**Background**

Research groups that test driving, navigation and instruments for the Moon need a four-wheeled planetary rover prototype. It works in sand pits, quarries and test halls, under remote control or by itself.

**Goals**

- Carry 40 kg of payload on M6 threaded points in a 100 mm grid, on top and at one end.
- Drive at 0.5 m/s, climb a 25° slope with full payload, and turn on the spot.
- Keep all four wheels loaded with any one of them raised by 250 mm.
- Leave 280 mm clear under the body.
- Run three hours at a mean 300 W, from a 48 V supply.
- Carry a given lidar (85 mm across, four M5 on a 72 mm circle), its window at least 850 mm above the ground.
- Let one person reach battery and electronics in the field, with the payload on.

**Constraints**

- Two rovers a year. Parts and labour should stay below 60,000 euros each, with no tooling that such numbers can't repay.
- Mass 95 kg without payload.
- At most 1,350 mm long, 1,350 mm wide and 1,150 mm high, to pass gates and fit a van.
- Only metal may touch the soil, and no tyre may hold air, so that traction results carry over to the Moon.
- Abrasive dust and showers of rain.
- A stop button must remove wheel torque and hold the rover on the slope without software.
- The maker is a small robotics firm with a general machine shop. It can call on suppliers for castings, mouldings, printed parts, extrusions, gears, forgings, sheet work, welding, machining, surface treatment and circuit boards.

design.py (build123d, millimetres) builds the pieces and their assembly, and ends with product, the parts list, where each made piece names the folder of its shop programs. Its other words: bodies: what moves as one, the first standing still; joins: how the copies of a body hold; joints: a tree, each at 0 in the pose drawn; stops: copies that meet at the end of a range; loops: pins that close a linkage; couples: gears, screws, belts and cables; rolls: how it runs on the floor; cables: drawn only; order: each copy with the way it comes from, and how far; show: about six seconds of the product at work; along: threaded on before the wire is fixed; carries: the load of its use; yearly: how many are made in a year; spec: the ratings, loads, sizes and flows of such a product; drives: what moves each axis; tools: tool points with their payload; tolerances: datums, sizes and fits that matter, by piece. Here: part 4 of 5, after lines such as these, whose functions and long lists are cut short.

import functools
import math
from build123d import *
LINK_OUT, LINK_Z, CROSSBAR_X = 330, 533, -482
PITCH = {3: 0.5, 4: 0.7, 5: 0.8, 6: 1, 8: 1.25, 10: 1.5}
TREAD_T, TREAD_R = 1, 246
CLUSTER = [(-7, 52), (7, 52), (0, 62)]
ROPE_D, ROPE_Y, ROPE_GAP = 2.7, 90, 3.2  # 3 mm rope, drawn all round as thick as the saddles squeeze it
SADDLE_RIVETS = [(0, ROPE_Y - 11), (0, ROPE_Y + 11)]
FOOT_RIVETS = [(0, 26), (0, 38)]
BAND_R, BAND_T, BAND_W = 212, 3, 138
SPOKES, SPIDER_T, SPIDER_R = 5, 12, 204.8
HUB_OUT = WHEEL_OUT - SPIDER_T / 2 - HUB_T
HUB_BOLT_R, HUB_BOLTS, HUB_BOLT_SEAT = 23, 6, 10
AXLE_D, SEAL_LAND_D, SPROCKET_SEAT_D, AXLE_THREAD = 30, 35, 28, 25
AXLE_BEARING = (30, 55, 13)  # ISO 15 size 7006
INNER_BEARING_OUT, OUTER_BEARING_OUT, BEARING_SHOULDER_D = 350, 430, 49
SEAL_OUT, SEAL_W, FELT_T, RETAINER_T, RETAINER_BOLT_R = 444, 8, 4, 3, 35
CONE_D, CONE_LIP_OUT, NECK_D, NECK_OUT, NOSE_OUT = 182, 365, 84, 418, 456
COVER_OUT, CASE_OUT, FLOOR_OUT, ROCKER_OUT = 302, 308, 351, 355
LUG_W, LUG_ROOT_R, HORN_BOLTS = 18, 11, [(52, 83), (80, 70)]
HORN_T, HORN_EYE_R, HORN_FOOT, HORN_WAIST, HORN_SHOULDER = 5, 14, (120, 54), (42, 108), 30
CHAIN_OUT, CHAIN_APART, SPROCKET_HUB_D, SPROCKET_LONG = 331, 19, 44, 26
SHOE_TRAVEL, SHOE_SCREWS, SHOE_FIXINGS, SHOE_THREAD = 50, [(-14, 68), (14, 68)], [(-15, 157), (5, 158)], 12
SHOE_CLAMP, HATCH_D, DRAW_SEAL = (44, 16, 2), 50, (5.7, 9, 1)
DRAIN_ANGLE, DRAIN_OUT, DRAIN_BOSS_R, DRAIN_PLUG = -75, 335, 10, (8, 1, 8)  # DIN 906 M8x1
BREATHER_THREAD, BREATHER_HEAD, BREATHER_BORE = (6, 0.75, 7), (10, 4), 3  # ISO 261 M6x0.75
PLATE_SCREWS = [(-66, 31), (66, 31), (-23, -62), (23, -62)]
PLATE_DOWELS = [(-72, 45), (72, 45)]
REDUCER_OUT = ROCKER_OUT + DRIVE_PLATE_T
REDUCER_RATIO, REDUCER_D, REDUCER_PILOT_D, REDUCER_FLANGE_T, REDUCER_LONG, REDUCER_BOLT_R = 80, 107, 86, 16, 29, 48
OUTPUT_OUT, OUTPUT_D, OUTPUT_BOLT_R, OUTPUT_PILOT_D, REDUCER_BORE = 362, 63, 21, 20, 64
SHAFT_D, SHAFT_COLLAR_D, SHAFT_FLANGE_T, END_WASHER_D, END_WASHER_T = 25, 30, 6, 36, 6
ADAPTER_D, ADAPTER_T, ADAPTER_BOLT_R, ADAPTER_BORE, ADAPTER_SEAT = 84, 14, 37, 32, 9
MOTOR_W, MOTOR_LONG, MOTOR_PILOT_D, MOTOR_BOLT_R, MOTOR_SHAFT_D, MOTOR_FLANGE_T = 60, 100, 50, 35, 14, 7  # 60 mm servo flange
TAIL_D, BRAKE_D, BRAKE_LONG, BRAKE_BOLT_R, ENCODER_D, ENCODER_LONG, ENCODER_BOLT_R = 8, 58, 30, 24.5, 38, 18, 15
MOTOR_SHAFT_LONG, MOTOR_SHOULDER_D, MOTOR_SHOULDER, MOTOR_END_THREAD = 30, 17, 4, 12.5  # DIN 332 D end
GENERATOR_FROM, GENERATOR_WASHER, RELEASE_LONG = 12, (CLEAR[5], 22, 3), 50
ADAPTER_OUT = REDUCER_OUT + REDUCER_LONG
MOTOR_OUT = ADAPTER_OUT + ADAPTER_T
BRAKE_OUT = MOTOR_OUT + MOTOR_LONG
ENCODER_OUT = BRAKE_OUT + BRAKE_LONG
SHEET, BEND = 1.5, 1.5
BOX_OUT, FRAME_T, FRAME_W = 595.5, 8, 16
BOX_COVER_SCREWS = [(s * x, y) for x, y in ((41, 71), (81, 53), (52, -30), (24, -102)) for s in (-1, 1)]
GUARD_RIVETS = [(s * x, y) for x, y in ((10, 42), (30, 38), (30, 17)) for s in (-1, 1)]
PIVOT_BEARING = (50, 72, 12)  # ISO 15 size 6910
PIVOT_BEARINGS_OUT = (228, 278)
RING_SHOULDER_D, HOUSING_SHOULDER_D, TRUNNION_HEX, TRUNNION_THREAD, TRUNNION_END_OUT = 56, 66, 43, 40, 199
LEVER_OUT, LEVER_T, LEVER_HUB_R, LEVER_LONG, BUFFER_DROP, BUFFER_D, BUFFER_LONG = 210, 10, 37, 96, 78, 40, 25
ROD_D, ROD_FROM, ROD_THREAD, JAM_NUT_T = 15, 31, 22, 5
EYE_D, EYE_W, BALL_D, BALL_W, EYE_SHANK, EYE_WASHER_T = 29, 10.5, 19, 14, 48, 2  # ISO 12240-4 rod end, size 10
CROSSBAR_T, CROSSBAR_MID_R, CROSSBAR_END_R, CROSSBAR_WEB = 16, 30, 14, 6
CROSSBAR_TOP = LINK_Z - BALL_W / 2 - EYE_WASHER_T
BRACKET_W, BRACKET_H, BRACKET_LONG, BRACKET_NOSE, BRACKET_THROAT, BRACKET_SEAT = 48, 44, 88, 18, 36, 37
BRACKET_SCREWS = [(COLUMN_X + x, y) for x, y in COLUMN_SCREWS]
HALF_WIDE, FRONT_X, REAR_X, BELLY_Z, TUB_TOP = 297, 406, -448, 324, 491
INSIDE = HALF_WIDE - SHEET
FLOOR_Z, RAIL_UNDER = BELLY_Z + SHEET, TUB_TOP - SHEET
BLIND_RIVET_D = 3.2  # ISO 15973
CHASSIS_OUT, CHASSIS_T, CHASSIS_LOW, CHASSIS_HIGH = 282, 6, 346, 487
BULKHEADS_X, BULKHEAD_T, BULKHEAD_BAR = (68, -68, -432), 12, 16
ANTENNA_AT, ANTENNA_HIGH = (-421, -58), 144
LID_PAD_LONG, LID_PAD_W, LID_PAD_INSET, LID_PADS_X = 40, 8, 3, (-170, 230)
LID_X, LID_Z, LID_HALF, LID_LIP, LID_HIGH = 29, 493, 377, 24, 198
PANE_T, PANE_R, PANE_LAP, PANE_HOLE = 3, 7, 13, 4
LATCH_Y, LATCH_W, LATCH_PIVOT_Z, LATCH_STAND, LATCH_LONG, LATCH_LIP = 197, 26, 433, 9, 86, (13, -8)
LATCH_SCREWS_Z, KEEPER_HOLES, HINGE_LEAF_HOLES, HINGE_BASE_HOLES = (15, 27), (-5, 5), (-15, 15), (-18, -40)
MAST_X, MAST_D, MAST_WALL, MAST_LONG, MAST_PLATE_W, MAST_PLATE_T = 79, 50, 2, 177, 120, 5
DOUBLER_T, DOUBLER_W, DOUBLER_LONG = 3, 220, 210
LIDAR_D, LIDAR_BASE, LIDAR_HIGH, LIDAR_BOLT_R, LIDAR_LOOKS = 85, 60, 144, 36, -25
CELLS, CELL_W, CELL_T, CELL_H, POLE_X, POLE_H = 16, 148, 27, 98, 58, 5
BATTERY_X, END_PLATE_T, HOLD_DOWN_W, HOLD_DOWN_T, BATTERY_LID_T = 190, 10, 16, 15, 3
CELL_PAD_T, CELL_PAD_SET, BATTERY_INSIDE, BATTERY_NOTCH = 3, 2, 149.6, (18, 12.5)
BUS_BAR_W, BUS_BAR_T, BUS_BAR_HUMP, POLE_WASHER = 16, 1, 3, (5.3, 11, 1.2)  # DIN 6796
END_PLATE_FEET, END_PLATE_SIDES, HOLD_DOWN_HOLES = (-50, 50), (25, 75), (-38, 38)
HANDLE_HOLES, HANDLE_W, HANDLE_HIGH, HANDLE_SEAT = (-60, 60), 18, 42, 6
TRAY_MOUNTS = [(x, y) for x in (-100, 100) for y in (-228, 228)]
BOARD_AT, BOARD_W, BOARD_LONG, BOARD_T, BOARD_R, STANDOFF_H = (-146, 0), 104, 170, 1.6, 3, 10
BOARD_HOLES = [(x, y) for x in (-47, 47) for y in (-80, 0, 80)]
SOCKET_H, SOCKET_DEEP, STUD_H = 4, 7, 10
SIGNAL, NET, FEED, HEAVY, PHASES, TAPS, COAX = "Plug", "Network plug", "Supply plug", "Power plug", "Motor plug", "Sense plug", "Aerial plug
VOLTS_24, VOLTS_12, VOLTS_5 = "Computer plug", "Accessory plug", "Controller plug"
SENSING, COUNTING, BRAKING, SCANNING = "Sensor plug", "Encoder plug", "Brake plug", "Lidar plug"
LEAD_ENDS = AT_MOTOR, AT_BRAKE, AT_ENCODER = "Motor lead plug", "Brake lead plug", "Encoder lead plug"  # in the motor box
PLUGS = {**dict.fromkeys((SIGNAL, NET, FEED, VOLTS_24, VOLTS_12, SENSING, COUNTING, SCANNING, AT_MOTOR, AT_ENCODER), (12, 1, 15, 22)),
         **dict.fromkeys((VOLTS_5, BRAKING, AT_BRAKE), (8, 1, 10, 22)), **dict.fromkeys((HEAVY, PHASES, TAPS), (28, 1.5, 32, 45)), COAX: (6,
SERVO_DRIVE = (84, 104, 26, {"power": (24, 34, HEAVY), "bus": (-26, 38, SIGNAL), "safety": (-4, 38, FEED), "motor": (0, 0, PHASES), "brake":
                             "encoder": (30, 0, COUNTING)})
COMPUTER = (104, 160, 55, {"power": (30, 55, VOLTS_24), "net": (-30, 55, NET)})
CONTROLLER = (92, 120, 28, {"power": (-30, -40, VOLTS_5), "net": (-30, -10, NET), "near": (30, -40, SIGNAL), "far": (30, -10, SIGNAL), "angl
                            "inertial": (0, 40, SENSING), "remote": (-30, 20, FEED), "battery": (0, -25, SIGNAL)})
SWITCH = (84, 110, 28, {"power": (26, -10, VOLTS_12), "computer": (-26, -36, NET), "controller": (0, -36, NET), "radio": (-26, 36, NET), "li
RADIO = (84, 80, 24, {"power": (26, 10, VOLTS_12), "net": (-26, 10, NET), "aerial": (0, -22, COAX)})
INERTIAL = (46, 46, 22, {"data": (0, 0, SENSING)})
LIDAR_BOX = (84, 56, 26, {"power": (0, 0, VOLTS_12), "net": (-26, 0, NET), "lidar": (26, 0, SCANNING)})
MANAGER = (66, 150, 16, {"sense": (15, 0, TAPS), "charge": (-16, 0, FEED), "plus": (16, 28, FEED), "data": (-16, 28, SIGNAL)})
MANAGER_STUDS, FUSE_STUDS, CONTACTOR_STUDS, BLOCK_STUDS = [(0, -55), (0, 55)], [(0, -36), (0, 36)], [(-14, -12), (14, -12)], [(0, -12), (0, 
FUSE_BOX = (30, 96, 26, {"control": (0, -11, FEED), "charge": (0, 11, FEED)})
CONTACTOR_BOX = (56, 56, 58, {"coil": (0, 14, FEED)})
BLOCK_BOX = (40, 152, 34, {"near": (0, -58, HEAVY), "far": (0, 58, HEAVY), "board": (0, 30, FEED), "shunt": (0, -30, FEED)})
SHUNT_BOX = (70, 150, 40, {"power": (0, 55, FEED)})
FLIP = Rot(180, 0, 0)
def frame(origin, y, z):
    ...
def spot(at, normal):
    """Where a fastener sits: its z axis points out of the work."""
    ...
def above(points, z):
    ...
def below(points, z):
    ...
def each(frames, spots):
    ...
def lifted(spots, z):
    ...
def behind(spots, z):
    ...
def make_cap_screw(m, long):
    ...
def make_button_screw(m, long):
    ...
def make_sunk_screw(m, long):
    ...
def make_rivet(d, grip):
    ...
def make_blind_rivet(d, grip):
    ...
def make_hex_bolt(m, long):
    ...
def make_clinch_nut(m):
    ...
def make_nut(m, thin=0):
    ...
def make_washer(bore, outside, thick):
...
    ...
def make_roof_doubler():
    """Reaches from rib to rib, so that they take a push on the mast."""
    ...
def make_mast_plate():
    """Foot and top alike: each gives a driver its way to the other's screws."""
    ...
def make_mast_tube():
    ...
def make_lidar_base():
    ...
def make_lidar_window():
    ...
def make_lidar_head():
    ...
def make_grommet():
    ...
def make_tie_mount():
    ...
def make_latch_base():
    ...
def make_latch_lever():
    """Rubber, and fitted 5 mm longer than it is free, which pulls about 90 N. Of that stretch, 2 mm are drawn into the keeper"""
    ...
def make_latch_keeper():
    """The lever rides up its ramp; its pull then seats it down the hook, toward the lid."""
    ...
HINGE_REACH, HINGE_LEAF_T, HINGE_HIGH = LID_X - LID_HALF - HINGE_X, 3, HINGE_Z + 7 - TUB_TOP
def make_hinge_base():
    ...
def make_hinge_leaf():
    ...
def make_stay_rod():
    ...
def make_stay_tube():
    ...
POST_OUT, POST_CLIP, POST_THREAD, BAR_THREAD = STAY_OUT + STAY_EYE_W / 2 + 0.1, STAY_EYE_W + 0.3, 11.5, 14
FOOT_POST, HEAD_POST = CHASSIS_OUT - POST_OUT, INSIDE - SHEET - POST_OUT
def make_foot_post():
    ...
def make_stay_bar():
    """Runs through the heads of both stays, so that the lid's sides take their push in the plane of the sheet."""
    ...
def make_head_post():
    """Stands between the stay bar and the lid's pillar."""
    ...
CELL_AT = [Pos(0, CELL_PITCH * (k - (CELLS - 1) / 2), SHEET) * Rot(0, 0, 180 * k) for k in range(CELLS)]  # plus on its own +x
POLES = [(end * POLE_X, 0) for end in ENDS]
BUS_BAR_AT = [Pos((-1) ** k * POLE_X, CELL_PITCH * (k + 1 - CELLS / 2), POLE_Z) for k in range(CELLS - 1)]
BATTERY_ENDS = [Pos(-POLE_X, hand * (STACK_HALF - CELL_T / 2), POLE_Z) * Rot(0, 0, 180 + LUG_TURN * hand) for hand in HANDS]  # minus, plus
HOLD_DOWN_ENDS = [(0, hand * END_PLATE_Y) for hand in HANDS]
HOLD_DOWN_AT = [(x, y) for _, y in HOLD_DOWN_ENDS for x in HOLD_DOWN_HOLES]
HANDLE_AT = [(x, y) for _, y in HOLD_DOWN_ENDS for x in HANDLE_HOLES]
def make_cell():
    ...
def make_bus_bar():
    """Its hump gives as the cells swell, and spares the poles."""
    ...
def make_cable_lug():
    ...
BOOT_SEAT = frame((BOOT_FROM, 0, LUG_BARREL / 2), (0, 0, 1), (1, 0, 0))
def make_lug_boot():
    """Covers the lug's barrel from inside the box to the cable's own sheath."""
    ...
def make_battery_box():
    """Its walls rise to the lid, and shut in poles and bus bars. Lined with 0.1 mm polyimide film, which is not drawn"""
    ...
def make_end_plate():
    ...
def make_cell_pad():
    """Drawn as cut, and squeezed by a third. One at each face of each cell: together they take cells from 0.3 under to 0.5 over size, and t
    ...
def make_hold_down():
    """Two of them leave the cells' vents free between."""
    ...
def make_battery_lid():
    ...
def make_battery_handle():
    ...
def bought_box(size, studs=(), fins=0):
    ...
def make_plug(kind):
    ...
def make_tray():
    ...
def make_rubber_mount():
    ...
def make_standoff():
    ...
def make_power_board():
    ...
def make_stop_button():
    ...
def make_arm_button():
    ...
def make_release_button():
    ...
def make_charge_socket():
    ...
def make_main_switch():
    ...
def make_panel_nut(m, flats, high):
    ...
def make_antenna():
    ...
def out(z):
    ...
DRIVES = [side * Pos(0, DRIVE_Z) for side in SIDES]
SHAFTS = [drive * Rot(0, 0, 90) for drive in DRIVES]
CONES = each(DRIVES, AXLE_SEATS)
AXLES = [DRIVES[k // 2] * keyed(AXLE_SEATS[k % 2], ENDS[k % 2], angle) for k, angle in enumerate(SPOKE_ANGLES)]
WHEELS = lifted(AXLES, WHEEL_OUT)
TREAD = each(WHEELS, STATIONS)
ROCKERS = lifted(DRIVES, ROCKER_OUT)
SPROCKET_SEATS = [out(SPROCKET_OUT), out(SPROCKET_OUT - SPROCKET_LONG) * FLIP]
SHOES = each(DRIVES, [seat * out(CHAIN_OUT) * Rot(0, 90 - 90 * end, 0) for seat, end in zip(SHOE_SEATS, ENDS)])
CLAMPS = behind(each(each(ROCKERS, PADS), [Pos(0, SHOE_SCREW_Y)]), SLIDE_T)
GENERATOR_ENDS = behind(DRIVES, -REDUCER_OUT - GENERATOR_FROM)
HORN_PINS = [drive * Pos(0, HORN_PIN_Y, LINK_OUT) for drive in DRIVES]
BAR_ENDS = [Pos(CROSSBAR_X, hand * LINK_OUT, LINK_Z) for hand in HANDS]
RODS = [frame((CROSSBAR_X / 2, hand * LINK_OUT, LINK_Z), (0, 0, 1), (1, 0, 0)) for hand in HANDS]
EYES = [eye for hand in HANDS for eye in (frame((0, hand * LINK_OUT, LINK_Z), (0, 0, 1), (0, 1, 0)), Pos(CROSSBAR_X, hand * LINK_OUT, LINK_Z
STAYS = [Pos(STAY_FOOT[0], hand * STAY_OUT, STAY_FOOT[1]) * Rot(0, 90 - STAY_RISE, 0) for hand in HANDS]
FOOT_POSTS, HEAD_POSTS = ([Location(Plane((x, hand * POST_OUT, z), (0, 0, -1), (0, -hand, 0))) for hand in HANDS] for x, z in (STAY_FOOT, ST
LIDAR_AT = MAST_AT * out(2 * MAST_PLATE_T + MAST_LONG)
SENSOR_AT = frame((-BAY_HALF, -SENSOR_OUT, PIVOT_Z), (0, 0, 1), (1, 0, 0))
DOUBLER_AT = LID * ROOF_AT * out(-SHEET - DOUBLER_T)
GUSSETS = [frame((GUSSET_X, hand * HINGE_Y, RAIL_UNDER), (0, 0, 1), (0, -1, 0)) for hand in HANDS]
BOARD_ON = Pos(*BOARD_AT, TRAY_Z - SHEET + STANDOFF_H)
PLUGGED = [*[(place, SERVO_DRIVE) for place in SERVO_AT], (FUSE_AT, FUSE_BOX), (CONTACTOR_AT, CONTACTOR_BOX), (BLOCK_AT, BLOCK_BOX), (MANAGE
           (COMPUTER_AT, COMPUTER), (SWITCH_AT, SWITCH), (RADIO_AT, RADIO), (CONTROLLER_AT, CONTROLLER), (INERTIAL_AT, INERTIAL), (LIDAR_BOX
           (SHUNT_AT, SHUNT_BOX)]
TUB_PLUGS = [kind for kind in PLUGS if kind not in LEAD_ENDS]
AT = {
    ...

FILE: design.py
    "Spring rivet": each(each(WHEELS, [STATIONS[k] for k in OFF_SEAM]), below(FOOT_RIVETS, BAND_R - BAND_T)),
    "Seam rivet": each(WHEELS, SEAM_FEET),
    "Tread plate": lifted(TREAD, TREAD_R),
    "Plate rivet": each(TREAD, above(CLUSTER, TREAD_R + TREAD_T)),
    "Rope saddle": each(TREAD, [Pos(0, ROPE_Y, TREAD_R)]),
    "Saddle rivet": each(TREAD, above(SADDLE_RIVETS, TREAD_R + TREAD_T)),
    "Tread rope": each(WHEELS, [out(row * (ROPE_Y + side * ROPE_GAP / 2)) for row in ENDS for side in ENDS]),
    "Wheel bolt": each(WHEELS, above(WHEEL_BOLTS, SPIDER_T / 2)),
    "Hub": lifted(AXLES, HUB_OUT),
    "Hub screw": each(AXLES, above(HUB_BOLT_AT, HUB_OUT + HUB_BOLT_SEAT)),
    # axles
    "Axle": lifted(AXLES, HUB_OUT),
    "Axle bearing inner ring": each(CONES, [out(INNER_BEARING_OUT), out(OUTER_BEARING_OUT)]),
    "Axle bearing outer ring": each(CONES, [out(INNER_BEARING_OUT), out(OUTER_BEARING_OUT)]),
    "Axle spacer": lifted(AXLES, SPROCKET_OUT),
    "Bearing sleeve": lifted(AXLES, SLEEVE_OUT),
    "Axle key": each(AXLES, [key_seat(SPROCKET_SEAT_D, AXLE_KEY_OUT)]),
    "Axle sprocket": [axle * SPROCKET_SEATS[k % 2] for k, axle in enumerate(AXLES)],
    "Axle locknut": each(AXLES, SPROCKET_SEATS[1:]),
    "Hub cone": lifted(CONES, CONE_OUT),
    "Bearing carrier": lifted(CONES, ROCKER_OUT),
    "Cone screw": each(CONES, below(CONE_BOLT_AT, FLOOR_OUT)),
    "Lip seal": lifted(CONES, SEAL_OUT),
    "Felt ring": lifted(CONES, SEAL_OUT + SEAL_W),
    "Seal retainer": lifted(CONES, NOSE_OUT),
    "Retainer screw": each(CONES, above(RETAINER_BOLT_AT, NOSE_OUT + RETAINER_T)),
    # rockers
    "Chain case": ROCKERS,
    "Case cover": lifted(DRIVES, COVER_OUT),
    "Case screw": each(DRIVES, below(COVER_SCREWS, COVER_OUT)),
    "Tie bolt": each(DRIVES, below(TIE_BOLT_AT, COVER_OUT)),
    "Case dowel": each(DRIVES, below(COVER_DOWELS, CASE_OUT + DOWEL_DEEP - 1)),
    "Chain": each(DRIVES, [out(CHAIN_OUT) * Rot(0, 90 - 90 * end, 0) * out(CHAIN_APART / 2) * Rot(0, 0, -ARM_DIP) for end in ENDS]),
    "Shoe slide": SHOES,
    "Tension shoe": SHOES,
    "Shoe fixing screw": each(SHOES, below(SHOE_FIXINGS, SLIDE_BACK)),
    "Shoe clamp": CLAMPS,
    "Shoe screw": each(CLAMPS, above([(x, 0) for x, _ in SHOE_SCREWS], SHOE_CLAMP[2])),
    "Draw seal": each(ROCKERS, DRAW_SPOTS),
    "Draw screw": each(ROCKERS, lifted(DRAW_SPOTS, DRAW_SEAL[2])),
    "Drain plug": each(ROCKERS, DRAIN_SPOTS),
    "Oil plug": each(ROCKERS, OIL_SPOTS),
    "Breather": each(ROCKERS, VENT_SPOTS),
    "Hatch plug": each(DRIVES, behind(SHOE_MIDDLES, -COVER_OUT)),
    "Horn cheek": each(DRIVES, [out(LINK_OUT - LUG_W / 2 - HORN_T), out(LINK_OUT + LUG_W / 2)]),
    "Horn screw": each(DRIVES, above(HORN_BOLT_AT, LINK_OUT + LUG_W / 2 + HORN_T)),
    "Horn nut": each(DRIVES, below(HORN_BOLT_AT, LINK_OUT - LUG_W / 2 - HORN_T)),
    # drives
    "Drive plate": ROCKERS,
    "Drive plate dowel": each(DRIVES, above(PLATE_DOWELS, FLOOR_OUT + 0.2)),
    "Drive plate screw": each(DRIVES, below(PLATE_SCREWS, FLOOR_OUT)),
    "Reducer housing": lifted(DRIVES, REDUCER_OUT),
    "Flexspline": lifted(SHAFTS, REDUCER_OUT),
    "Wave generator": lifted(DRIVES, REDUCER_OUT),
    "Generator washer": GENERATOR_ENDS,
    "Generator screw": lifted(GENERATOR_ENDS, GENERATOR_WASHER[2]),
    "Reducer screw": each(DRIVES, above(REDUCER_BOLT_AT, REDUCER_OUT + REDUCER_FLANGE_T)),
    "Sprocket shaft": lifted(SHAFTS, OUTPUT_OUT),
    "Output screw": each(SHAFTS, below(OUTPUT_BOLT_AT, SHAFT_FLANGE_OUT)),
    "Drive key": each(SHAFTS, [key_seat(SHAFT_D, CHAIN_OUT)]),
    "Drive sprocket": each(SHAFTS, SPROCKET_SEATS),
    "End washer": each(SHAFTS, SPROCKET_SEATS[1:]),
    "End screw": each(SHAFTS, lifted(SPROCKET_SEATS[1:], END_WASHER_T)),
    "Motor adapter": lifted(DRIVES, ADAPTER_OUT),
    "Adapter screw": each(DRIVES, above(ADAPTER_BOLT_AT, ADAPTER_OUT + ADAPTER_SEAT)),
    "Motor stator": lifted(DRIVES, MOTOR_OUT),
    "Motor rotor": lifted(DRIVES, MOTOR_OUT),
    "Motor screw": each(DRIVES, above(MOTOR_BOLT_AT, MOTOR_OUT + MOTOR_FLANGE_T)),
    "Brake body": lifted(DRIVES, BRAKE_OUT),
    "Brake disc": lifted(DRIVES, BRAKE_OUT),
    "Brake screw": each(DRIVES, above(BRAKE_BOLT_AT, ENCODER_OUT)),
    "Encoder body": lifted(DRIVES, ENCODER_OUT),
    "Encoder disc": lifted(DRIVES, ENCODER_OUT),
    "Encoder screw": each(DRIVES, above(ENCODER_BOLT_AT, ENCODER_OUT + ENCODER_LONG)),
    AT_MOTOR: each(lifted(DRIVES, MOTOR_OUT), [MOTOR_LEAD]),
    AT_BRAKE: each(lifted(DRIVES, BRAKE_OUT), [BRAKE_LEAD]),
    AT_ENCODER: each(lifted(DRIVES, ENCODER_OUT), [ENCODER_LEAD]),
    "Box trough": ROCKERS,
    "Box hood": ROCKERS,
    "Hood angle": each(ROCKERS, HOOD_ANGLES),
    "Hood rivet": each(ROCKERS, lifted(HOOD_SEAMS, SHEET)),
    "End frame": each(ROCKERS, BOX_ROWS[1:]),
    "Box screw": each(each(ROCKERS, BOX_ROWS), lifted(HOOD_SPOTS + TROUGH_SPOTS, SHEET)),
    "Box cover": lifted(DRIVES, BOX_OUT),
    "Box cover screw": each(DRIVES, above(BOX_COVER_SCREWS, BOX_OUT + SHEET)),
    "Lead guard": lifted(DRIVES, BOX_OUT),
    "Guard rivet": each(DRIVES, above(GUARD_RIVETS, BOX_OUT + SHEET)),
    # pivots
    "Trunnion": lifted(PIVOTS, COVER_OUT),
    "Trunnion screw": each(PIVOTS, above(TRUNNION_BOLT_AT, CASE_OUT)),
    "Pivot housing": lifted(PIVOTS, CHASSIS_OUT),
    "Housing screw": each(PIVOTS, below(HOUSING_BOLT_AT, HOUSING_FLANGE_OUT)),
    "Pivot bearing inner ring": each(PIVOTS, [out(z) for z in PIVOT_BEARINGS_OUT]),
    "Pivot bearing outer ring": each(PIVOTS, [out(z) for z in PIVOT_BEARINGS_OUT]),
    "Inner spacer": lifted(PIVOTS, PIVOT_BEARINGS_OUT[1] - BETWEEN_BEARINGS),
    "Outer spacer": lifted(PIVOTS, PIVOT_BEARINGS_OUT[1] - BETWEEN_BEARINGS),
    "Pivot felt": lifted(PIVOTS, HALF_WIDE),
    "Circlip": lifted(PIVOTS, CIRCLIP_OUT),
    "Lever spacer": lifted(PIVOTS, LEVER_OUT + LEVER_T),
    "Stop lever": lifted(PIVOTS, LEVER_OUT),
    "Pivot locknut": behind(PIVOTS, -LEVER_OUT),
    "Buffer": [spot((end * BAY_HALF, y, z), (-end, 0, 0)) for y, z in BUFFER_HOLES for end in ENDS],
    "Angle sensor ring": behind(PIVOTS[:1], -SENSOR_SEAT_OUT),
    "Angle sensor head": [SENSOR_AT],
    "Sensor screw": each([SENSOR_AT], below([(0, y) for y in SENSOR_HOLES], -BULKHEAD_T)),
    # differential
    "Link rod": RODS,
    "Jam nut": each(RODS, ROD_MOUTHS),
    "Rod end": EYES,
    "Rod end ball": EYES,
    "Horn washer": each(HORN_PINS, [out(BALL_W / 2), FLIP * out(BALL_W / 2)]),
    "Horn pin": lifted(HORN_PINS, LUG_W / 2 + HORN_T),
    "Horn pin nut": behind(HORN_PINS, LUG_W / 2 + HORN_T),
    "Crossbar washer": lifted(BAR_ENDS, CROSSBAR_TOP - LINK_Z),
    "Crossbar bolt": lifted(BAR_ENDS, BALL_W / 2),
    "Crossbar nut": behind(BAR_ENDS, LINK_Z - CROSSBAR_TOP + CROSSBAR_T),
    "Crossbar": [Pos(CROSSBAR_X, 0, CROSSBAR_TOP - CROSSBAR_T)],
    "Bush": [Pos(CROSSBAR_X, 0, CROSSBAR_TOP), Pos(CROSSBAR_X, 0, CROSSBAR_TOP - CROSSBAR_T) * FLIP],
    "Crossbar bracket": [CROSSBAR_AT],
    "Bracket screw": each([CROSSBAR_AT], above(BRACKET_SCREWS, BRACKET_SEAT)),
    "Crossbar pin": [CROSSBAR_AT * out(BRACKET_H)],
    "Pin washer": [CROSSBAR_AT * FLIP],
    "Pin nut": behind([CROSSBAR_AT], EYE_WASHER_T),
    # tub and chassis
    "Tub floor": [FLOOR_AT],
    "Bulkhead": BULKHEAD_AT,
    "Bulkhead dowel": [s for hand in HANDS for s in on_side(hand, CHASSIS_DOWELS, CHASSIS_OUT - 9.5)],
    "Bracket column": [COLUMN_AT],
    "Floor screw": lifted(FRAME_FEET, SHEET),
    "Chassis plate": walls(CHASSIS_OUT, CHASSIS_T),
    "Chassis screw": [s for hand in HANDS for s in on_side(hand, CHASSIS_SCREWS, CHASSIS_OUT + CHASSIS_T)],
    "Wall stud": lifted(STUD_SPOTS, -SHEET - STUD_STAND),
    "Wall screw": STUD_SPOTS,
    "Tub side": walls(INSIDE, SHEET),
    "Front panel": [FRONT_AT],
    "Rear panel": [REAR_AT],
    "Deck": [DECK_AT],
    "Corner angle": CORNER.places,
    "Side rail": SIDE_RAIL.places,
    "Front rail": FRONT_RAIL.places,
    "Wall rivet": WALL_RIVETS,
    "Floor rivet": FLOOR_RIVETS,
    "Front payload nut": behind(FRONT_GRID, SHEET),
    "Lid gasket": [Pos(LID_X, 0, TUB_TOP)],
    "Lid pad": [*[Pos(FRONT_X - SHEET - LID_PAD_INSET, hand * LATCH_Y, TUB_TOP) * Rot(0, 0, 90) for hand in HANDS],
                *above([(x, hand * (INSIDE - LID_PAD_INSET)) for hand in HANDS for x in LID_PADS_X], TUB_TOP)],
    "Latch base": LATCHES,
    "Latch lever": LATCHES,
    "Latch screw": behind(LATCH_SPOTS, SHEET),
    "Hinge base": HINGES,
    "Hinge leaf": HINGES,
    "Hinge gusset": GUSSETS,
    "Gusset screw": each(GUSSETS, lifted(GUSSET_BEHIND, BULKHEAD_T)),
    "Hinge base screw": lifted(HINGE_SPOTS, HINGE_HIGH),
    "Hinge leaf screw": lifted(LEAF_SPOTS, HINGE_LEAF_T),
    "Hinge nut": behind(LEAF_SPOTS, 2 * SHEET),
    "Foot post": FOOT_POSTS,
    "Foot post screw": behind(FOOT_POSTS, FOOT_POST + CHASSIS_T),
    "Stay bar": [HEAD_POSTS[0] * out(POST_OUT)],
    "Head post": lifted(HEAD_POSTS, -HEAD_POST),
    "Head post screw": behind(HEAD_POSTS, HEAD_POST + 2 * SHEET),
    "Stay rod": STAYS,
    "Stay tube": STAYS,
    "Foot clip": lifted(FOOT_POSTS, POST_CLIP),
    "Head clip": lifted(HEAD_POSTS, POST_CLIP),
    "Release button": [RELEASE_SPOT],
    "Release nut": behind([RELEASE_SPOT], SHEET),
    # lid
    "Lid skin": [LID],
    "Lid side": each([LID], walls(INSIDE, SHEET)),
    "Lid side rail": LID_SIDE_RAIL.places,
    "Latch rail": LATCH_RAIL.places,
    "Hinge rail": HINGE_RAIL.places,
    "Roof angle": ROOF_ANGLE.places,
    "Slope angle": SLOPE_ANGLE.places,
    "Pillar": PILLAR.places,
    "Roof rib": ROOF_RIB.places,
    "Lid rivet": LID_RIVETS,
    "Lid payload nut": behind(LID_GRID, SHEET),
    "Pane": [LID * frame((0, hand * (HALF_WIDE + PANE_T / 2), 0), (0, 0, 1), (0, -end, 0)) for hand in HANDS for end in ENDS],
    "Pane nut": behind(PANE_SPOTS, SHEET),
    "Pane screw": lifted(PANE_SPOTS, PANE_T),
    "Latch keeper": LATCHES,
    "Keeper screw": behind(KEEPER_SPOTS, 2 * SHEET),
    "Roof doubler": [DOUBLER_AT],
    "Doubler rivet": DOUBLER_SPOTS,
    "Mast nut": each([MAST_AT], below(MAST_BOLT_AT, -SHEET - DOUBLER_T)),
    "Mast plate": [MAST_AT, LIDAR_AT * out(-MAST_PLATE_T)],
    "Mast tube": [MAST_AT * out(MAST_PLATE_T)],
    "Mast screw": each([MAST_AT], above(MAST_BOLT_AT, MAST_PLATE_T)),
    "Lidar base": [LIDAR_AT],
    "Lidar head": [LIDAR_AT * Rot(0, 0, LIDAR_LOOKS)],

    "Lidar window": [LIDAR_AT * Rot(0, 0, LIDAR_LOOKS)],
    "Lidar screw": each([LIDAR_AT], below(LIDAR_BOLT_AT, -MAST_PLATE_T)),
    "Grommet": [GROMMET_SPOT],
    "Tie mount": LID_TIES + DECK_TIES,
    # battery
    "Battery box": [BATTERY_AT],
    "End plate": each([BATTERY_AT], END_PLATES),
    "Battery box screw": each(each([BATTERY_AT], END_PLATES), lifted(END_PLATE_BESIDE, SHEET)),
    "Cell pad": [BATTERY_AT * frame((0, CELL_PITCH * k - STACK_HALF - CELL_PAD_SET, SHEET + CELL_H / 2), (0, 0, 1), (0, 1, 0)) for k in range(CELLS + 1)],
    "Cell": each([BATTERY_AT], CELL_AT),
    "Bus bar": each([BATTERY_AT], BUS_BAR_AT),
    "Cable lug": each([BATTERY_AT], BATTERY_ENDS),
    "Lug boot": each(each([BATTERY_AT], BATTERY_ENDS), [BOOT_SEAT]),
    "Pole washer": each(each([BATTERY_AT], CELL_AT), above(POLES, CELL_H + POLE_H + BUS_BAR_T)),
    "Pole screw": each(each([BATTERY_AT], CELL_AT), above(POLES, CELL_H + POLE_H + BUS_BAR_T + POLE_WASHER[2])),
    "Hold-down bar": [BATTERY_AT * Pos(x, 0, HOLD_DOWN_Z) for x in HOLD_DOWN_HOLES],
    "Battery lid": [MANAGER_AT * out(-BATTERY_LID_T)],
    "Hold-down screw": each([MANAGER_AT], above(HOLD_DOWN_AT, 0)),
    "Battery handle": each([MANAGER_AT], above(HOLD_DOWN_ENDS, 0)),
    "Handle screw": each([MANAGER_AT], above(HANDLE_AT, HANDLE_SEAT)),
    "Battery manager": [MANAGER_AT],
    "Manager screw": lifted(under((MANAGER_AT, MANAGER)), BATTERY_LID_T),
    "Battery screw": lifted(BATTERY_FEET, SHEET),
    # electrics
    "Servo drive": SERVO_AT,
    "Main fuse": [FUSE_AT],
    "Contactor": [CONTACTOR_AT],
    "Distribution block": [BLOCK_AT],
    "Shunt regulator": [SHUNT_AT],
    "Floor unit screw": lifted(FLOOR_UNIT_SPOTS, SHEET),
    "Rubber mount": [s * FLIP for s in MOUNT_SPOTS],
    "Mount screw": lifted(MOUNT_SPOTS, SHEET),
    "Tray": [TRAY_AT],
    "Tray screw": each([TRAY_AT], above(TRAY_MOUNTS, SHEET)),
    "Navigation computer": [COMPUTER_AT],
    "Ethernet switch": [SWITCH_AT],
    "Radio": [RADIO_AT],
    "Vehicle controller": [CONTROLLER_AT],
    "Inertial sensor": [INERTIAL_AT],
    "Lidar interface": [LIDAR_BOX_AT],
    "Tray unit screw": lifted(TRAY_UNIT_SPOTS, SHEET),
    "Standoff": lifted(BOARD_SPOTS, -SHEET),
    "Power board": [BOARD_ON],
    "Board screw": each([BOARD_ON], above(BOARD_HOLES, BOARD_T)),
    **{kind: [place * Pos(x, y, box[2] + SOCKET_H) for place, box in PLUGGED for x, y, takes in box[3].values() if takes == kind] for kind in TUB_PLUGS},
    "Emergency stop button": [STOP_SPOT],
    "Stop button nut": behind([STOP_SPOT], SHEET),
    "Arm button": WALL_FITTINGS[:1],
    "Charge socket": WALL_FITTINGS[1:2],
    "Main switch": WALL_FITTINGS[2:],
    "Panel nut": behind(WALL_FITTINGS, SHEET),
    "Antenna": above([ANTENNA_AT], TUB_TOP),
    "Antenna nut": below([ANTENNA_AT], RAIL_UNDER),
}


def laid(name, shape):
    return [place * shape for place in AT[name]]


if __name__ == "__main__":
    assembly = Compound(children=[
        *laid("Spider", make_spider()),  # Spider
        *laid("Rim", make_rim()),  # Rim
        *laid("Tread band", make_tread_band()),  # Tread band
        *laid("Band strap", make_band_strap()),  # Band strap
        *laid("Strap rivet", make_rivet(4, 6)),  # Strap rivet
        *laid("Rim screw", make_button_screw(4, 16)),  # Rim screw
        *laid("Tread spring", make_tread_spring()),  # Tread spring
        *laid("Spring rivet", make_rivet(4, 4.5)),  # Spring rivet
        *laid("Seam rivet", make_rivet(4, 7.5)),  # Seam rivet
        *laid("Tread plate", make_tread_plate()),  # Tread plate
        *laid("Plate rivet", make_rivet(4, 2.5)),  # Plate rivet
        *laid("Rope saddle", make_rope_saddle()),  # Rope saddle
        *laid("Saddle rivet", make_rivet(3, 3)),  # Saddle rivet
        *laid("Tread rope", make_tread_rope()),  # Tread rope
        *laid("Wheel bolt", make_cap_screw(8, 25)),  # Wheel bolt
        *laid("Hub", make_hub()),  # Hub
        *laid("Hub screw", make_cap_screw(6, 20)),  # Hub screw
        *laid("Axle", make_axle()),  # Axle
        *laid("Axle bearing inner ring", make_bearing_ring(AXLE_BEARING, False)),  # Axle bearing inner ring
        *laid("Axle bearing outer ring", make_bearing_ring(AXLE_BEARING, True)),  # Axle bearing outer ring
        *laid("Axle spacer", make_axle_spacer()),  # Axle spacer
        *laid("Bearing sleeve", make_bearing_sleeve()),  # Bearing sleeve
        *laid("Axle key", make_key()),  # Axle key
        *laid("Axle sprocket", make_axle_sprocket()),  # Axle sprocket
        *laid("Axle locknut", make_locknut(AXLE_THREAD, 38, 7)),  # Axle locknut
        *laid("Hub cone", make_hub_cone()),  # Hub cone
        *laid("Bearing carrier", make_bearing_carrier()),  # Bearing carrier
        *laid("Cone screw", make_sunk_screw(5, 16)),  # Cone screw
        *laid("Lip seal", make_lip_seal()),  # Lip seal
        *laid("Felt ring", make_felt_ring()),  # Felt ring
        *laid("Seal retainer", make_seal_retainer()),  # Seal retainer
        *laid("Retainer screw", make_sunk_screw(3, 8)),  # Retainer screw
        *laid("Chain case", make_chain_case()),  # Chain case
        *laid("Case cover", make_case_cover()),  # Case cover
        *laid("Case screw", make_sunk_screw(4, 12)),  # Case screw
        *laid("Tie bolt", make_sunk_screw(6, 65)),  # Tie bolt
        *laid("Case dowel", make_dowel(4, 12)),  # Case dowel
        *laid("Chain", make_chain()),  # Chain
        *laid("Tension shoe", make_tension_shoe()),  # Tension shoe
        *laid("Shoe slide", make_shoe_slide()),  # Shoe slide
        *laid("Shoe fixing screw", make_button_screw(4, 20)),  # Shoe fixing screw
        *laid("Draw screw", make_hex_bolt(5, 70)),  # Draw screw
        *laid("Draw seal", make_draw_seal()),  # Draw seal
        *laid("Drain plug", make_drain_plug()),  # Drain plug
        *laid("Oil plug", make_button_screw(4, 6)),  # Oil plug
        *laid("Breather", make_breather()),  # Breather
        *laid("Shoe clamp", make_shoe_clamp()),  # Shoe clamp
        *laid("Hatch plug", make_hatch_plug()),  # Hatch plug
        *laid("Shoe screw", make_cap_screw(6, 20)),  # Shoe screw
        *laid("Horn cheek", make_horn_cheek()),  # Horn cheek
        *laid("Horn screw", make_sunk_screw(6, 40)),  # Horn screw
        *laid("Horn nut", make_nut(6)),  # Horn nut
        *laid("Drive plate", make_drive_plate()),  # Drive plate
        *laid("Drive plate dowel", make_dowel(6, 16)),  # Drive plate dowel
        *laid("Drive plate screw", make_sunk_screw(5, 16)),  # Drive plate screw
        *laid("Reducer housing", make_reducer_housing()),  # Reducer housing
        *laid("Flexspline", make_flexspline()),  # Flexspline
        *laid("Wave generator", make_wave_generator()),  # Wave generator
        *laid("Generator washer", make_generator_washer()),  # Generator washer
        *laid("Generator screw", make_button_screw(5, 12)),  # Generator screw
        *laid("Reducer screw", make_cap_screw(5, 25)),  # Reducer screw
        *laid("Sprocket shaft", make_sprocket_shaft()),  # Sprocket shaft
        *laid("Output screw", make_cap_screw(6, 16)),  # Output screw
        *laid("Drive key", make_key()),  # Drive key
        *laid("Drive sprocket", make_drive_sprocket()),  # Drive sprocket
        *laid("End washer", make_end_washer()),  # End washer
        *laid("End screw", make_sunk_screw(8, 20)),  # End screw
        *laid("Motor adapter", make_motor_adapter()),  # Motor adapter
        *laid("Adapter screw", make_cap_screw(4, 16)),  # Adapter screw
        *laid("Motor stator", make_motor_stator()),  # Motor stator
        *laid("Motor rotor", make_motor_rotor()),  # Motor rotor
        *laid("Motor screw", make_cap_screw(5, 16)),  # Motor screw
        *laid("Brake body", make_brake_body()),  # Brake body
        *laid("Brake disc", make_brake_disc()),  # Brake disc
        *laid("Brake screw", make_cap_screw(4, 35)),  # Brake screw
        *laid("Encoder body", make_encoder_body()),  # Encoder body
        *laid("Encoder disc", make_encoder_disc()),  # Encoder disc
        *laid("Encoder screw", make_cap_screw(3, 25)),  # Encoder screw
        *laid("Box trough", make_box_trough()),  # Box trough
        *laid("Box hood", make_box_hood()),  # Box hood
        *laid("Hood angle", make_hood_angle()),  # Hood angle
        *laid("Hood rivet", make_rivet(3, 3)),  # Hood rivet
        *laid("End frame", make_end_frame()),  # End frame
        *laid("Box screw", make_button_screw(4, 8)),  # Box screw
        *laid("Box cover", make_box_cover()),  # Box cover
        *laid("Box cover screw", make_button_screw(4, 8)),  # Box cover screw
        *laid("Lead guard", make_lead_guard()),  # Lead guard
        *laid("Guard rivet", make_rivet(3, 3)),  # Guard rivet
        *laid("Trunnion", make_trunnion()),  # Trunnion
        *laid("Trunnion screw", make_sunk_screw(6, 12)),  # Trunnion screw
        *laid("Pivot housing", make_pivot_housing()),  # Pivot housing
        *laid("Housing screw", make_cap_screw(6, 16)),  # Housing screw
        *laid("Pivot bearing inner ring", make_bearing_ring(PIVOT_BEARING, False)),  # Pivot bearing inner ring
        *laid("Pivot bearing outer ring", make_bearing_ring(PIVOT_BEARING, True)),  # Pivot bearing outer ring
        *laid("Inner spacer", make_inner_spacer()),  # Inner spacer
        *laid("Outer spacer", make_outer_spacer()),  # Outer spacer
        *laid("Pivot felt", make_pivot_felt()),  # Pivot felt
        *laid("Circlip", make_circlip()),  # Circlip
        *laid("Lever spacer", make_lever_spacer()),  # Lever spacer
        *laid("Stop lever", make_stop_lever()),  # Stop lever
        *laid("Pivot locknut", make_locknut(TRUNNION_THREAD, 58, 9)),  # Pivot locknut
        *laid("Buffer", make_buffer()),  # Buffer
        *laid("Angle sensor ring", make_sensor_ring()),  # Angle sensor ring
        *laid("Angle sensor head", make_sensor_head()),  # Angle sensor head
        *laid("Sensor screw", make_cap_screw(3, 20)),  # Sensor screw
        *laid("Link rod", make_link_rod()),  # Link rod
        *laid("Jam nut", make_nut(10, JAM_NUT_T)),  # Jam nut
        *laid("Rod end", make_rod_end()),  # Rod end
        *laid("Rod end ball", make_rod_end_ball()),  # Rod end ball
        *laid("Horn washer", make_washer(10.5, 20, EYE_WASHER_T)),  # Horn washer
        *laid("Horn pin", make_button_screw(10, 40)),  # Horn pin
        *laid("Horn pin nut", make_nut(10)),  # Horn pin nut
        *laid("Crossbar washer", make_washer(10.5, 20, EYE_WASHER_T)),  # Crossbar washer
        *laid("Crossbar bolt", make_button_screw(10, 45)),  # Crossbar bolt
        *laid("Crossbar nut", make_nut(10)),  # Crossbar nut
        *laid("Crossbar", make_crossbar()),  # Crossbar
        *laid("Bush", make_bush()),  # Bush
        *laid("Crossbar bracket", make_crossbar_bracket()),  # Crossbar bracket
        *laid("Bracket screw", make_cap_screw(6, 50)),  # Bracket screw
        *laid("Bracket column", make_bracket_column()),  # Bracket column
        *laid("Crossbar pin", make_crossbar_pin()),  # Crossbar pin
        *laid("Pin washer", make_washer(10.5, 20, EYE_WASHER_T)),  # Pin washer
        *laid("Pin nut", make_nut(10)),  # Pin nut
        *laid("Tub floor", make_tub_floor()),  # Tub floor
        *laid("Bulkhead", make_bulkhead()),  # Bulkhead
        *laid("Bulkhead dowel", make_dowel(5, 16)),  # Bulkhead dowel
        *laid("Floor screw", make_button_screw(5, 12)),  # Floor screw
        *laid("Chassis plate", make_chassis_plate()),  # Chassis plate
        *laid("Chassis screw", make_button_screw(6, 16)),  # Chassis screw
        *laid("Wall stud", make_wall_stud()),  # Wall stud
        *laid("Wall screw", make_button_screw(5, 12)),  # Wall screw
        *laid("Tub side", make_tub_side()),  # Tub side
        *laid("Front panel", make_front_panel()),  # Front panel
        *laid("Rear panel", make_rear_panel()),  # Rear panel
        *laid("Deck", make_deck()),  # Deck
        *laid("Corner angle", make_corner_angle()),  # Corner angle
        *laid("Side rail", make_side_rail()),  # Side rail
        *laid("Front rail", make_front_rail()),  # Front rail
        *laid("Wall rivet", make_rivet(3, 3)),  # Wall rivet
        *laid("Floor rivet", make_blind_rivet(BLIND_RIVET_D, 2 * SHEET)),  # Floor rivet
        *laid("Front payload nut", make_blind_nut()),  # Front payload nut
        *laid("Lid gasket", make_lid_gasket()),  # Lid gasket
        *laid("Lid pad", make_lid_pad()),  # Lid pad
        *laid("Latch base", make_latch_base()),  # Latch base
        *laid("Latch lever", make_latch_lever()),  # Latch lever
        *laid("Latch screw", make_button_screw(4, 8)),  # Latch screw
        *laid("Hinge base", make_hinge_base()),  # Hinge base
        *laid("Hinge leaf", make_hinge_leaf()),  # Hinge leaf
        *laid("Hinge gusset", make_hinge_gusset()),  # Hinge gusset
        *laid("Gusset screw", make_button_screw(5, 25)),  # Gusset screw
        *laid("Hinge base screw", make_button_screw(4, 30)),  # Hinge base screw
        *laid("Hinge leaf screw", make_button_screw(4, 10)),  # Hinge leaf screw
        *laid("Hinge nut", make_clinch_nut(4)),  # Hinge nut
        *laid("Foot post", make_foot_post()),  # Foot post
        *laid("Foot post screw", make_button_screw(6, 16)),  # Foot post screw
        *laid("Stay bar", make_stay_bar()),  # Stay bar
        *laid("Head post", make_head_post()),  # Head post
        *laid("Head post screw", make_button_screw(6, 40)),  # Head post screw
        *laid("Stay rod", make_stay_rod()),  # Stay rod
        *laid("Stay tube", make_stay_tube()),  # Stay tube
        *laid("Foot clip", make_e_clip()),  # Foot clip
        *laid("Head clip", make_e_clip()),  # Head clip
        *laid("Release button", make_release_button()),  # Release button
        *laid("Release nut", make_panel_nut(22, 27, 4)),  # Release nut
        *laid("Lid skin", make_lid_skin()),  # Lid skin
        *laid("Lid side", make_lid_side()),  # Lid side
        *laid("Lid side rail", make_lid_side_rail()),  # Lid side rail
        *laid("Latch rail", make_latch_rail()),  # Latch rail
        *laid("Hinge rail", make_hinge_rail()),  # Hinge rail
        *laid("Roof angle", make_roof_angle()),  # Roof angle
        *laid("Slope angle", make_slope_angle()),  # Slope angle
        *laid("Pillar", make_pillar()),  # Pillar
        *laid("Roof rib", make_roof_rib()),  # Roof rib
        *laid("Lid rivet", make_rivet(3, 3)),  # Lid rivet
        *laid("Lid payload nut", make_blind_nut()),  # Lid payload nut
        *laid("Pane", make_pane()),  # Pane
        *laid("Pane nut", make_clinch_nut(3)),  # Pane nut
        *laid("Pane screw", make_button_screw(3, 8)),  # Pane screw
        *laid("Latch keeper", make_latch_keeper()),  # Latch keeper
        *laid("Keeper screw", make_button_screw(3, 8)),  # Keeper screw
        *laid("Roof doubler", make_roof_doubler()),  # Roof doubler
        *laid("Doubler rivet", make_rivet(3, 4.5)),  # Doubler rivet
        *laid("Mast nut", make_clinch_nut(6)),  # Mast nut
        *laid("Mast plate", make_mast_plate()),  # Mast plate
        *laid("Mast tube", make_mast_tube()),  # Mast tube
        *laid("Mast screw", make_cap_screw(6, 16)),  # Mast screw
        *laid("Lidar base", make_lidar_base()),  # Lidar base
        *laid("Lidar head", make_lidar_head()),  # Lidar head
        *laid("Lidar window", make_lidar_window()),  # Lidar window
        *laid("Lidar screw", make_button_screw(5, 12)),  # Lidar screw
        *laid("Grommet", make_grommet()),  # Grommet
        *laid("Tie mount", make_tie_mount()),  # Tie mount
        *laid("Battery box", make_battery_box()),  # Battery box
        *laid("End plate", make_end_plate()),  # End plate
        *laid("Battery box screw", make_button_screw(5, 12)),  # Battery box screw
        *laid("Cell pad", make_cell_pad()),  # Cell pad
        *laid("Cell", make_cell()),  # Cell
        *laid("Bus bar", make_bus_bar()),  # Bus bar
        *laid("Cable lug", make_cable_lug()),  # Cable lug
        *laid("Lug boot", make_lug_boot()),  # Lug boot
        *laid("Pole washer", make_washer(*POLE_WASHER)),  # Pole washer
        *laid("Pole screw", make_button_screw(5, 8)),  # Pole screw
        *laid("Hold-down bar", make_hold_down()),  # Hold-down bar
        *laid("Battery lid", make_battery_lid()),  # Battery lid
        *laid("Hold-down screw", make_cap_screw(5, 25)),  # Hold-down screw
        *laid("Battery handle", make_battery_handle()),  # Battery handle
        *laid("Handle screw", make_cap_screw(5, 20)),  # Handle screw
        *laid("Battery manager", bought_box(MANAGER, MANAGER_STUDS)),  # Battery manager
        *laid("Manager screw", make_button_screw(4, 10)),  # Manager screw
        *laid("Battery screw", make_button_screw(5, 12)),  # Battery screw
        *laid("Servo drive", bought_box(SERVO_DRIVE)),  # Servo drive
        *laid("Main fuse", bought_box(FUSE_BOX, FUSE_STUDS)),  # Main fuse
        *laid("Contactor", bought_box(CONTACTOR_BOX, CONTACTOR_STUDS)),  # Contactor
        *laid("Distribution block", bought_box(BLOCK_BOX, BLOCK_STUDS)),  # Distribution block
        *laid("Shunt regulator", bought_box(SHUNT_BOX, fins=9)),  # Shunt regulator
        *laid("Floor unit screw", make_button_screw(4, 8)),  # Floor unit screw
        *laid("Rubber mount", make_rubber_mount()),  # Rubber mount
        *laid("Mount screw", make_button_screw(4, 6)),  # Mount screw
        *laid("Tray", make_tray()),  # Tray
        *laid("Tray screw", make_button_screw(4, 6)),  # Tray screw
        *laid("Navigation computer", bought_box(COMPUTER, fins=9)),  # Navigation computer
        *laid("Ethernet switch", bought_box(SWITCH)),  # Ethernet switch
        *laid("Radio", bought_box(RADIO)),  # Radio
        *laid("Vehicle controller", bought_box(CONTROLLER)),  # Vehicle controller
        *laid("Inertial sensor", bought_box(INERTIAL)),  # Inertial sensor
        *laid("Lidar interface", bought_box(LIDAR_BOX)),  # Lidar interface
        *laid("Tray unit screw", make_button_screw(4, 8)),  # Tray unit screw
        *laid("Standoff", make_standoff()),  # Standoff
        *laid("Power board", make_power_board()),  # Power board
        *laid("Board screw", make_button_screw(3, 8)),  # Board screw
        *laid("Plug", make_plug(SIGNAL)),  # Plug
        *laid("Network plug", make_plug(NET)),  # Network plug
        *laid("Supply plug", make_plug(FEED)),  # Supply plug
        *laid("Power plug", make_plug(HEAVY)),  # Power plug
        *laid("Motor plug", make_plug(PHASES)),  # Motor plug
        *laid("Sense plug", make_plug(TAPS)),  # Sense plug
        *laid("Aerial plug", make_plug(COAX)),  # Aerial plug
        *laid("Computer plug", make_plug(VOLTS_24)),  # Computer plug
        *laid("Accessory plug", make_plug(VOLTS_12)),  # Accessory plug
        *laid("Controller plug", make_plug(VOLTS_5)),  # Controller plug
        *laid("Sensor plug", make_plug(SENSING)),  # Sensor plug
        *laid("Encoder plug", make_plug(COUNTING)),  # Encoder plug
        *laid("Brake plug", make_plug(BRAKING)),  # Brake plug
        *laid("Lidar plug", make_plug(SCANNING)),  # Lidar plug
        *laid("Motor lead plug", make_plug(AT_MOTOR)),  # Motor lead plug
        *laid("Brake lead plug", make_plug(AT_BRAKE)),  # Brake lead plug
        *laid("Encoder lead plug", make_plug(AT_ENCODER)),  # Encoder lead plug
        *laid("Emergency stop button", make_stop_button()),  # Emergency stop button
        *laid("Stop button nut", make_panel_nut(22, 27, 4)),  # Stop button nut
        *laid("Arm button", make_arm_button()),  # Arm button
        *laid("Charge socket", make_charge_socket()),  # Charge socket
        *laid("Main switch", make_main_switch()),  # Main switch
        *laid("Panel nut", make_panel_nut(22, 27, 4)),  # Panel nut
        *laid("Antenna", make_antenna()),  # Antenna
        *laid("Antenna nut", make_panel_nut(6, 8, 2)),  # Antenna nut
    ])


# ================================================================ parts list
AL5052, AL6061, AL7075 = "aluminium 5052-H32", "aluminium 6061-T6", "aluminium 7075-T6"
SS303, SS304, C45, POM = "stainless steel 303", "stainless steel 304", "steel C45", "acetal (POM)"
WHITE, BARE, BLUE, DARK = "white paint", "aluminium", "#1f6cc0 anodised aluminium", "#3a3634 anodised aluminium"
STAINLESS, BLACKENED, BLACK = "stainless steel", "blackened steel", "black plastic"
# Seams of tub, lid and motor boxes, the panes and the cones are bedded on sealant, which is not drawn
MADE = {
    "Spider": (AL7075, BLUE),
    "Rim": (AL5052, BARE),
    "Tread band": (AL7075, DARK),
    "Tread spring": ("stainless spring steel 301", "#2f3346 steel"),
    "Tread plate": ("titanium grade 2", "#77787a titanium"),
    "Rope saddle": (AL6061, DARK),
    "Hub": (AL7075, "#a8987c anodised aluminium"),
    "Axle": ("stainless steel 420", STAINLESS),
    "Axle spacer": (SS303, STAINLESS),
    "Axle sprocket": (C45, BLACKENED),
    "Hub cone": (AL6061, BARE),
    "Bearing carrier": (AL6061, BARE),
    "Felt ring": ("felt", "felt"),
    "Seal retainer": (AL6061, BARE),
    "Chain case": (AL6061, BARE),
    "Case cover": (AL7075, BARE),
    "Tension shoe": (POM, "white plastic"),
    "Horn cheek": (AL6061, BARE),
    "Drive plate": (AL7075, BARE),
    "Sprocket shaft": ("alloy steel 42CrMo4", BLACKENED),
    "Drive sprocket": (C45, BLACKENED),
    "End washer": (SS303, STAINLESS),
    "Motor adapter": (AL6061, BARE),
    "Box trough": (AL5052, BARE),
    "Box hood": (AL5052, BARE),
    "Hood angle": (AL5052, BARE),
    "End frame": (AL6061, BARE),
    "Box cover": (AL5052, WHITE),
    "Lead guard": (AL5052, BARE),
    "Trunnion": (SS303, STAINLESS),
    "Pivot housing": (AL6061, BARE),
    "Inner spacer": (AL6061, BARE),
    "Outer spacer": (AL6061, BARE),
    "Lever spacer": (AL6061, BARE),
    "Stop lever": (AL7075, BARE),
    "Link rod": (AL7075, BARE),
    "Crossbar": (AL7075, BARE),
    "Crossbar bracket": (AL6061, WHITE),
    "Crossbar pin": (SS303, STAINLESS),
    "Tub floor": (AL5052, WHITE),
    "Bulkhead": (AL6061, BARE),
    "Chassis plate": (AL7075, BARE),
    "Tub side": (AL5052, WHITE),
    "Front panel": (AL5052, WHITE),
    "Rear panel": (AL5052, WHITE),
    "Deck": (AL5052, WHITE),
    "Corner angle": (AL5052, WHITE),
    "Side rail": (AL5052, WHITE),
    "Front rail": (AL5052, WHITE),
    "Lid gasket": ("foam", "dark grey foam"),
    "Foot post": (SS303, STAINLESS),
    "Head post": (AL7075, BARE),
    "Lid skin": (AL5052, WHITE),
    "Lid side": (AL5052, WHITE),
    "Lid side rail": (AL5052, WHITE),
    "Latch rail": (AL5052, WHITE),
    "Hinge rail": (AL5052, WHITE),
    "Roof angle": (AL5052, WHITE),
    "Slope angle": (AL5052, WHITE),
    "Pillar": (AL5052, BARE),
    "Roof rib": (AL5052, BARE),
    "Pane": ("PC", "#1b1a19 plastic"),
    "Roof doubler": (AL5052, BARE),
    "Mast plate": (AL6061, BARE),
    "Mast tube": (AL6061, BARE),
    "Battery box": (AL5052, BARE),
    "End plate": (AL6061, BARE),
    "Bus bar": ("copper", "copper"),
    "Hold-down bar": (POM, "black plastic"),
    "Battery lid": ("PC", "clear"),
    "Tray": (AL5052, BARE),
    "Power board": ("FR4", "green"),
    "Shoe clamp": (SS304, STAINLESS),
    "Pivot felt": ("felt", "felt"),
    "Bush": ("phosphor bronze", "bronze"),
    "Bracket column": (AL6061, BARE),
    "Wall stud": (SS303, STAINLESS),
    "Cell pad": ("foam", "dark grey foam"),
    "Shoe slide": (AL7075, BARE),
    "Bearing sleeve": (AL7075, BARE),
    "Generator washer": (SS304, STAINLESS),
    "Stay bar": (AL7075, BARE),
    "Hinge gusset": (AL6061, BARE),
    "Lid pad": (AL5052, BARE),
    "Band strap": (AL7075, DARK),
}
# Screws in tapped metal go in with medium thread lock, but for those on cell poles, which have spring washers, or near polycarbonate; it is not drawn
HIGH_TENSILE = ("Hub screw", "Reducer screw", "Output screw", "Tie bolt")  # class 12.9, zinc flake: they work by their preload
PAINTED = ("Wall rivet", "Lid rivet", "Guard rivet", "Doubler rivet")
STANDARD = {
    "Rim screw": "ISO7380 M4x16", "Spring rivet": "RIVET 4x4.5", "Plate rivet": "RIVET 4x2.5", "Saddle rivet": "RIVET 3x3", "Wheel bolt": "ISO4762 M8x25",
    "Hub screw": "ISO4762 M6x20", "Cone screw": "ISO10642 M5x16", "Retainer screw": "ISO10642 M3x8", "Case screw": "ISO10642 M4x12",
    "Case dowel": "ISO2338 4x12", "Wall screw": "ISO7380 M5x12", "Shoe screw": "ISO4762 M6x20", "Horn screw": "ISO10642 M6x40",
    "Horn nut": "ISO7040 M6", "Drive plate dowel": "ISO2338 6x16", "Drive plate screw": "ISO10642 M5x16", "Reducer screw": "ISO4762 M5x25",
    "Output screw": "ISO4762 M6x16", "End screw": "ISO10642 M8x20", "Adapter screw": "ISO4762 M4x16", "Motor screw": "ISO4762 M5x16",
    "Brake screw": "ISO4762 M4x35", "Encoder screw": "ISO4762 M3x25", "Box screw": "ISO7380 M4x8", "Box cover screw": "ISO7380 M4x8",
    "Guard rivet": "RIVET 3x3", "Trunnion screw": "ISO10642 M6x12", "Housing screw": "ISO4762 M6x16", "Sensor screw": "ISO4762 M3x20",
    "Jam nut": "ISO4035 M10", "Horn washer": "ISO7089 M10", "Horn pin": "ISO7380 M10x40", "Horn pin nut": "ISO7040 M10",
    "Crossbar washer": "ISO7089 M10", "Crossbar bolt": "ISO7380 M10x45", "Crossbar nut": "ISO7040 M10", "Bracket screw": "ISO4762 M6x50",
    "Pin washer": "ISO7089 M10", "Pin nut": "ISO7040 M10", "Bulkhead dowel": "ISO2338 5x16",
    "Floor screw": "ISO7380 M5x12", "Chassis screw": "ISO7380 M6x16", "Wall rivet": "RIVET 3x3", "Hood rivet": "RIVET 3x3",
    "Gusset screw": "ISO7380 M5x25", "Latch screw": "ISO7380 M4x8", "Hinge base screw": "ISO7380 M4x30", "Hinge leaf screw": "ISO7380 M4x10",
    "Hinge nut": "CLINCH M4", "Foot post screw": "ISO7380 M6x16", "Head post screw": "ISO7380 M6x40", "Foot clip": "DIN6799 10",
    "Head clip": "DIN6799 10", "Lid rivet": "RIVET 3x3", "Handle screw": "ISO4762 M5x20", "Pane nut": "CLINCH M3", "Pane screw": "ISO7380 M3x8",
    "Keeper screw": "ISO7380 M3x8", "Doubler rivet": "RIVET 3x4.5", "Mast nut": "CLINCH M6", "Mast screw": "ISO4762 M6x16",
    "Lidar screw": "ISO7380 M5x12", "Battery box screw": "ISO7380 M5x12", "Pole screw": "ISO7380 M5x8", "Hold-down screw": "ISO4762 M5x25",
    "Manager screw": "ISO7380 M4x10", "Battery screw": "ISO7380 M5x12", "Floor unit screw": "ISO7380 M4x8", "Mount screw": "ISO7380 M4x6",
    "Tray screw": "ISO7380 M4x6", "Tray unit screw": "ISO7380 M4x8", "Standoff": "STANDOFF M3x10", "Board screw": "ISO7380 M3x8",
    "Shoe fixing screw": "ISO7380 M4x20", "Draw screw": "ISO4017 M5x70", "Oil plug": "ISO7380 M4x6", "Generator screw": "ISO7380 M5x12",
    "Strap rivet": "RIVET 4x6", "Seam rivet": "RIVET 4x7.5", "Tie bolt": "ISO10642 M6x65",
}


def threads(spots, d, deep, pitch=None, male=False):
    return [{"male": male, "d": d, "pitch": pitch or PITCH[d], "from": tuple(s.position), "to": tuple((s * out(-deep)).position)} for s in spots]


def bought(name, grams, finish=STAINLESS, material=SS304, **more):
    return {"bought": name, "grams": grams, "finish": finish, "material": material, **more}


def socket_thread(mouth, kind):
    return threads([mouth], PLUGS[kind][0], SOCKET_DEEP, PLUGS[kind][1])

def boxed(name, grams, box, finish="dark grey paint"):
    sockets = [thread for x, y, kind in box[3].values() for thread in socket_thread(Pos(x, y, box[2] + SOCKET_H), kind)]
    return bought(name, grams, finish, AL6061, threads=threads(below(feet(box), 0), 4, 9) + sockets)


def cable_plug(kind, name, grams):
    return {kind: bought(name, grams, BLACK, "PA6-GF30", threads=threads([out(0)], PLUGS[kind][0], 6, PLUGS[kind][1], male=True))}


def panel_device(name, grams, finish):
    return bought(name, grams, finish, "PA6-GF30", threads=threads([out(0)], 22, 12, 1, male=True))


STEEL, RING_STEEL = "alloy steel 42CrMo4", "bearing steel 100Cr6"
AXLE_BEARINGS, PIVOT_BEARINGS = "sealed, greased angular contact ball bearing 7006-2RS 30x55x13", "sealed thin-section ball bearing 6910-2RS 50x72x12"
REDUCER = "strain wave reducer size 25, ratio 80, with cross roller output bearing"
MOTOR = "brushless servo motor 48 V 400 W 3000 rpm 1.27 N m, 3300 rpm at 0.5 N m, 60 mm flange, with Hall sensors and thermistor"
BRAKE, ENCODER = "spring-applied brake 48 V 6 W 2 N m with latching hand release", "incremental encoder 5 V, 1024 lines"
ROD_END, ANGLE_SENSOR = "rod end M10 male, stainless, PTFE-lined", "absolute magnetic ring encoder 5 V"
LATCH, HINGE, LIDAR = "rubber draw latch with keeper", "friction torque hinge 5 N m", "32-beam spinning lidar 12 V 10 W"
STAY = "locking gas spring 19/8, 75 N, rigid to 1200 N in compression, throttled to 18 mm/s under 650 N, with override and end damping, made to length"
BOUGHT = {
    "Tread rope": bought("stainless wire rope 3 mm 7x19, swaged endless", 52),
    "Axle bearing inner ring": bought(AXLE_BEARINGS, 45, "steel", RING_STEEL),
    "Axle bearing outer ring": bought(AXLE_BEARINGS, 70, "steel", RING_STEEL),
    "Pivot bearing inner ring": bought(PIVOT_BEARINGS, 50, "steel", RING_STEEL),
    "Pivot bearing outer ring": bought(PIVOT_BEARINGS, 80, "steel", RING_STEEL),
    **dict.fromkeys(("Axle key", "Drive key"), bought("parallel key DIN 6885 B 8x7x22", 10, "steel", C45)),
    **dict.fromkeys(("Front payload nut", "Lid payload nut"), bought("blind self-clinching nut M6", 3, threads=threads([out(-0.9) * FLIP], 6, 9.9))),
    "Hatch plug": bought("blanking grommet for a 50 mm hole", 8, "grey rubber", "rubber NBR"),
    "Draw seal": bought("bonded seal washer M5, 5.7x9x1, stainless with NBR lip", 0.3),
    "Drain plug": bought("magnetic drain plug DIN 906 M8x1, with thread sealant", 2.5, threads=threads([out(0)], DRAIN_PLUG[0], DRAIN_PLUG[2], DRAIN_PLUG[1], male=True)),
    "Breather": bought("screw-in breather M6x0.75 with O-ring and oil-repellent membrane, 300 ml/min at 70 mbar", 3,
                       threads=threads([out(0)], BREATHER_THREAD[0], BREATHER_THREAD[2], BREATHER_THREAD[1], male=True)),
    "Floor rivet": bought("closed-end blind rivet ISO 15973 3.2x8", 0.3, WHITE, AL5052, set=True),
    "Axle locknut": bought("self-locking shaft nut M25x1.5", 28, "steel", C45, threads=threads([out(7)], AXLE_THREAD, 7, 1.5)),
    "Pivot locknut": bought("self-locking shaft nut M40x1.5", 85, "steel", C45, threads=threads([out(9)], TRUNNION_THREAD, 9, 1.5)),
    "Lip seal": bought("spring-loaded PTFE lip seal 35x55x8", 14, BLACK, "PTFE"),
    "Chain": bought("roller chain ISO 606 08B-1, 12.7 mm pitch, 80 links", 700, BLACKENED, C45),
    "Reducer housing": bought(REDUCER, 950, "steel", STEEL, threads=threads(above(ADAPTER_BOLT_AT, REDUCER_LONG), 4, 10)),
    "Flexspline": bought(REDUCER, 350, "steel", STEEL, threads=threads(below(OUTPUT_BOLT_AT, OUTPUT_OUT - REDUCER_OUT), 6, 12)),
    "Wave generator": bought(REDUCER, 200, "steel", STEEL),
    "Motor stator": bought(MOTOR, 950, "black paint", AL6061, threads=threads(above(BRAKE_BOLT_AT, MOTOR_LONG), 4, 8) + socket_thread(MOTOR_LEAD, AT_MOTOR)),
    "Motor rotor": bought(MOTOR, 450, "steel", STEEL, threads=threads([MOTOR_END], 5, MOTOR_END_THREAD)),
    "Brake body": bought(BRAKE, 420, "zinc steel", C45, threads=threads(above(ENCODER_BOLT_AT, BRAKE_LONG), 3, 8) + socket_thread(BRAKE_LEAD, AT_BRAKE)),
    "Brake disc": bought(BRAKE, 30, BLACKENED, C45),
    "Encoder body": bought(ENCODER, 30, BLACK, "PA6-GF30", threads=socket_thread(ENCODER_LEAD, AT_ENCODER)),
    "Encoder disc": bought(ENCODER, 5, BARE, AL6061),
    "Circlip": bought("circlip DIN 472 72x2.5", 18, BLACKENED, "spring steel", flexible=True),
    "Buffer": bought("polyurethane buffer 40x25, 90 Shore A, with steel face and M8 stud", 95, "black rubber", "rubber", threads=threads([out(0)], 8, 10, male=True)),
    "Angle sensor ring": bought(ANGLE_SENSOR, 20, BLACKENED),
    "Angle sensor head": bought(ANGLE_SENSOR, 12, BLACK, AL6061, threads=threads(below([(0, y) for y in SENSOR_HOLES], 0), 3, 9)),
    "Rod end": bought(ROD_END, 55, threads=threads([spot((EYE_SHANK, 0, 0), (1, 0, 0))], 10, 29, male=True)),
    "Rod end ball": bought(ROD_END, 16),
    "Latch base": bought(LATCH, 9, BLACK, "PA6-GF30", threads=threads([spot((-LATCH_STAND, 0, z), (-1, 0, 0)) for z in LATCH_SCREWS_Z], 4, 8)),
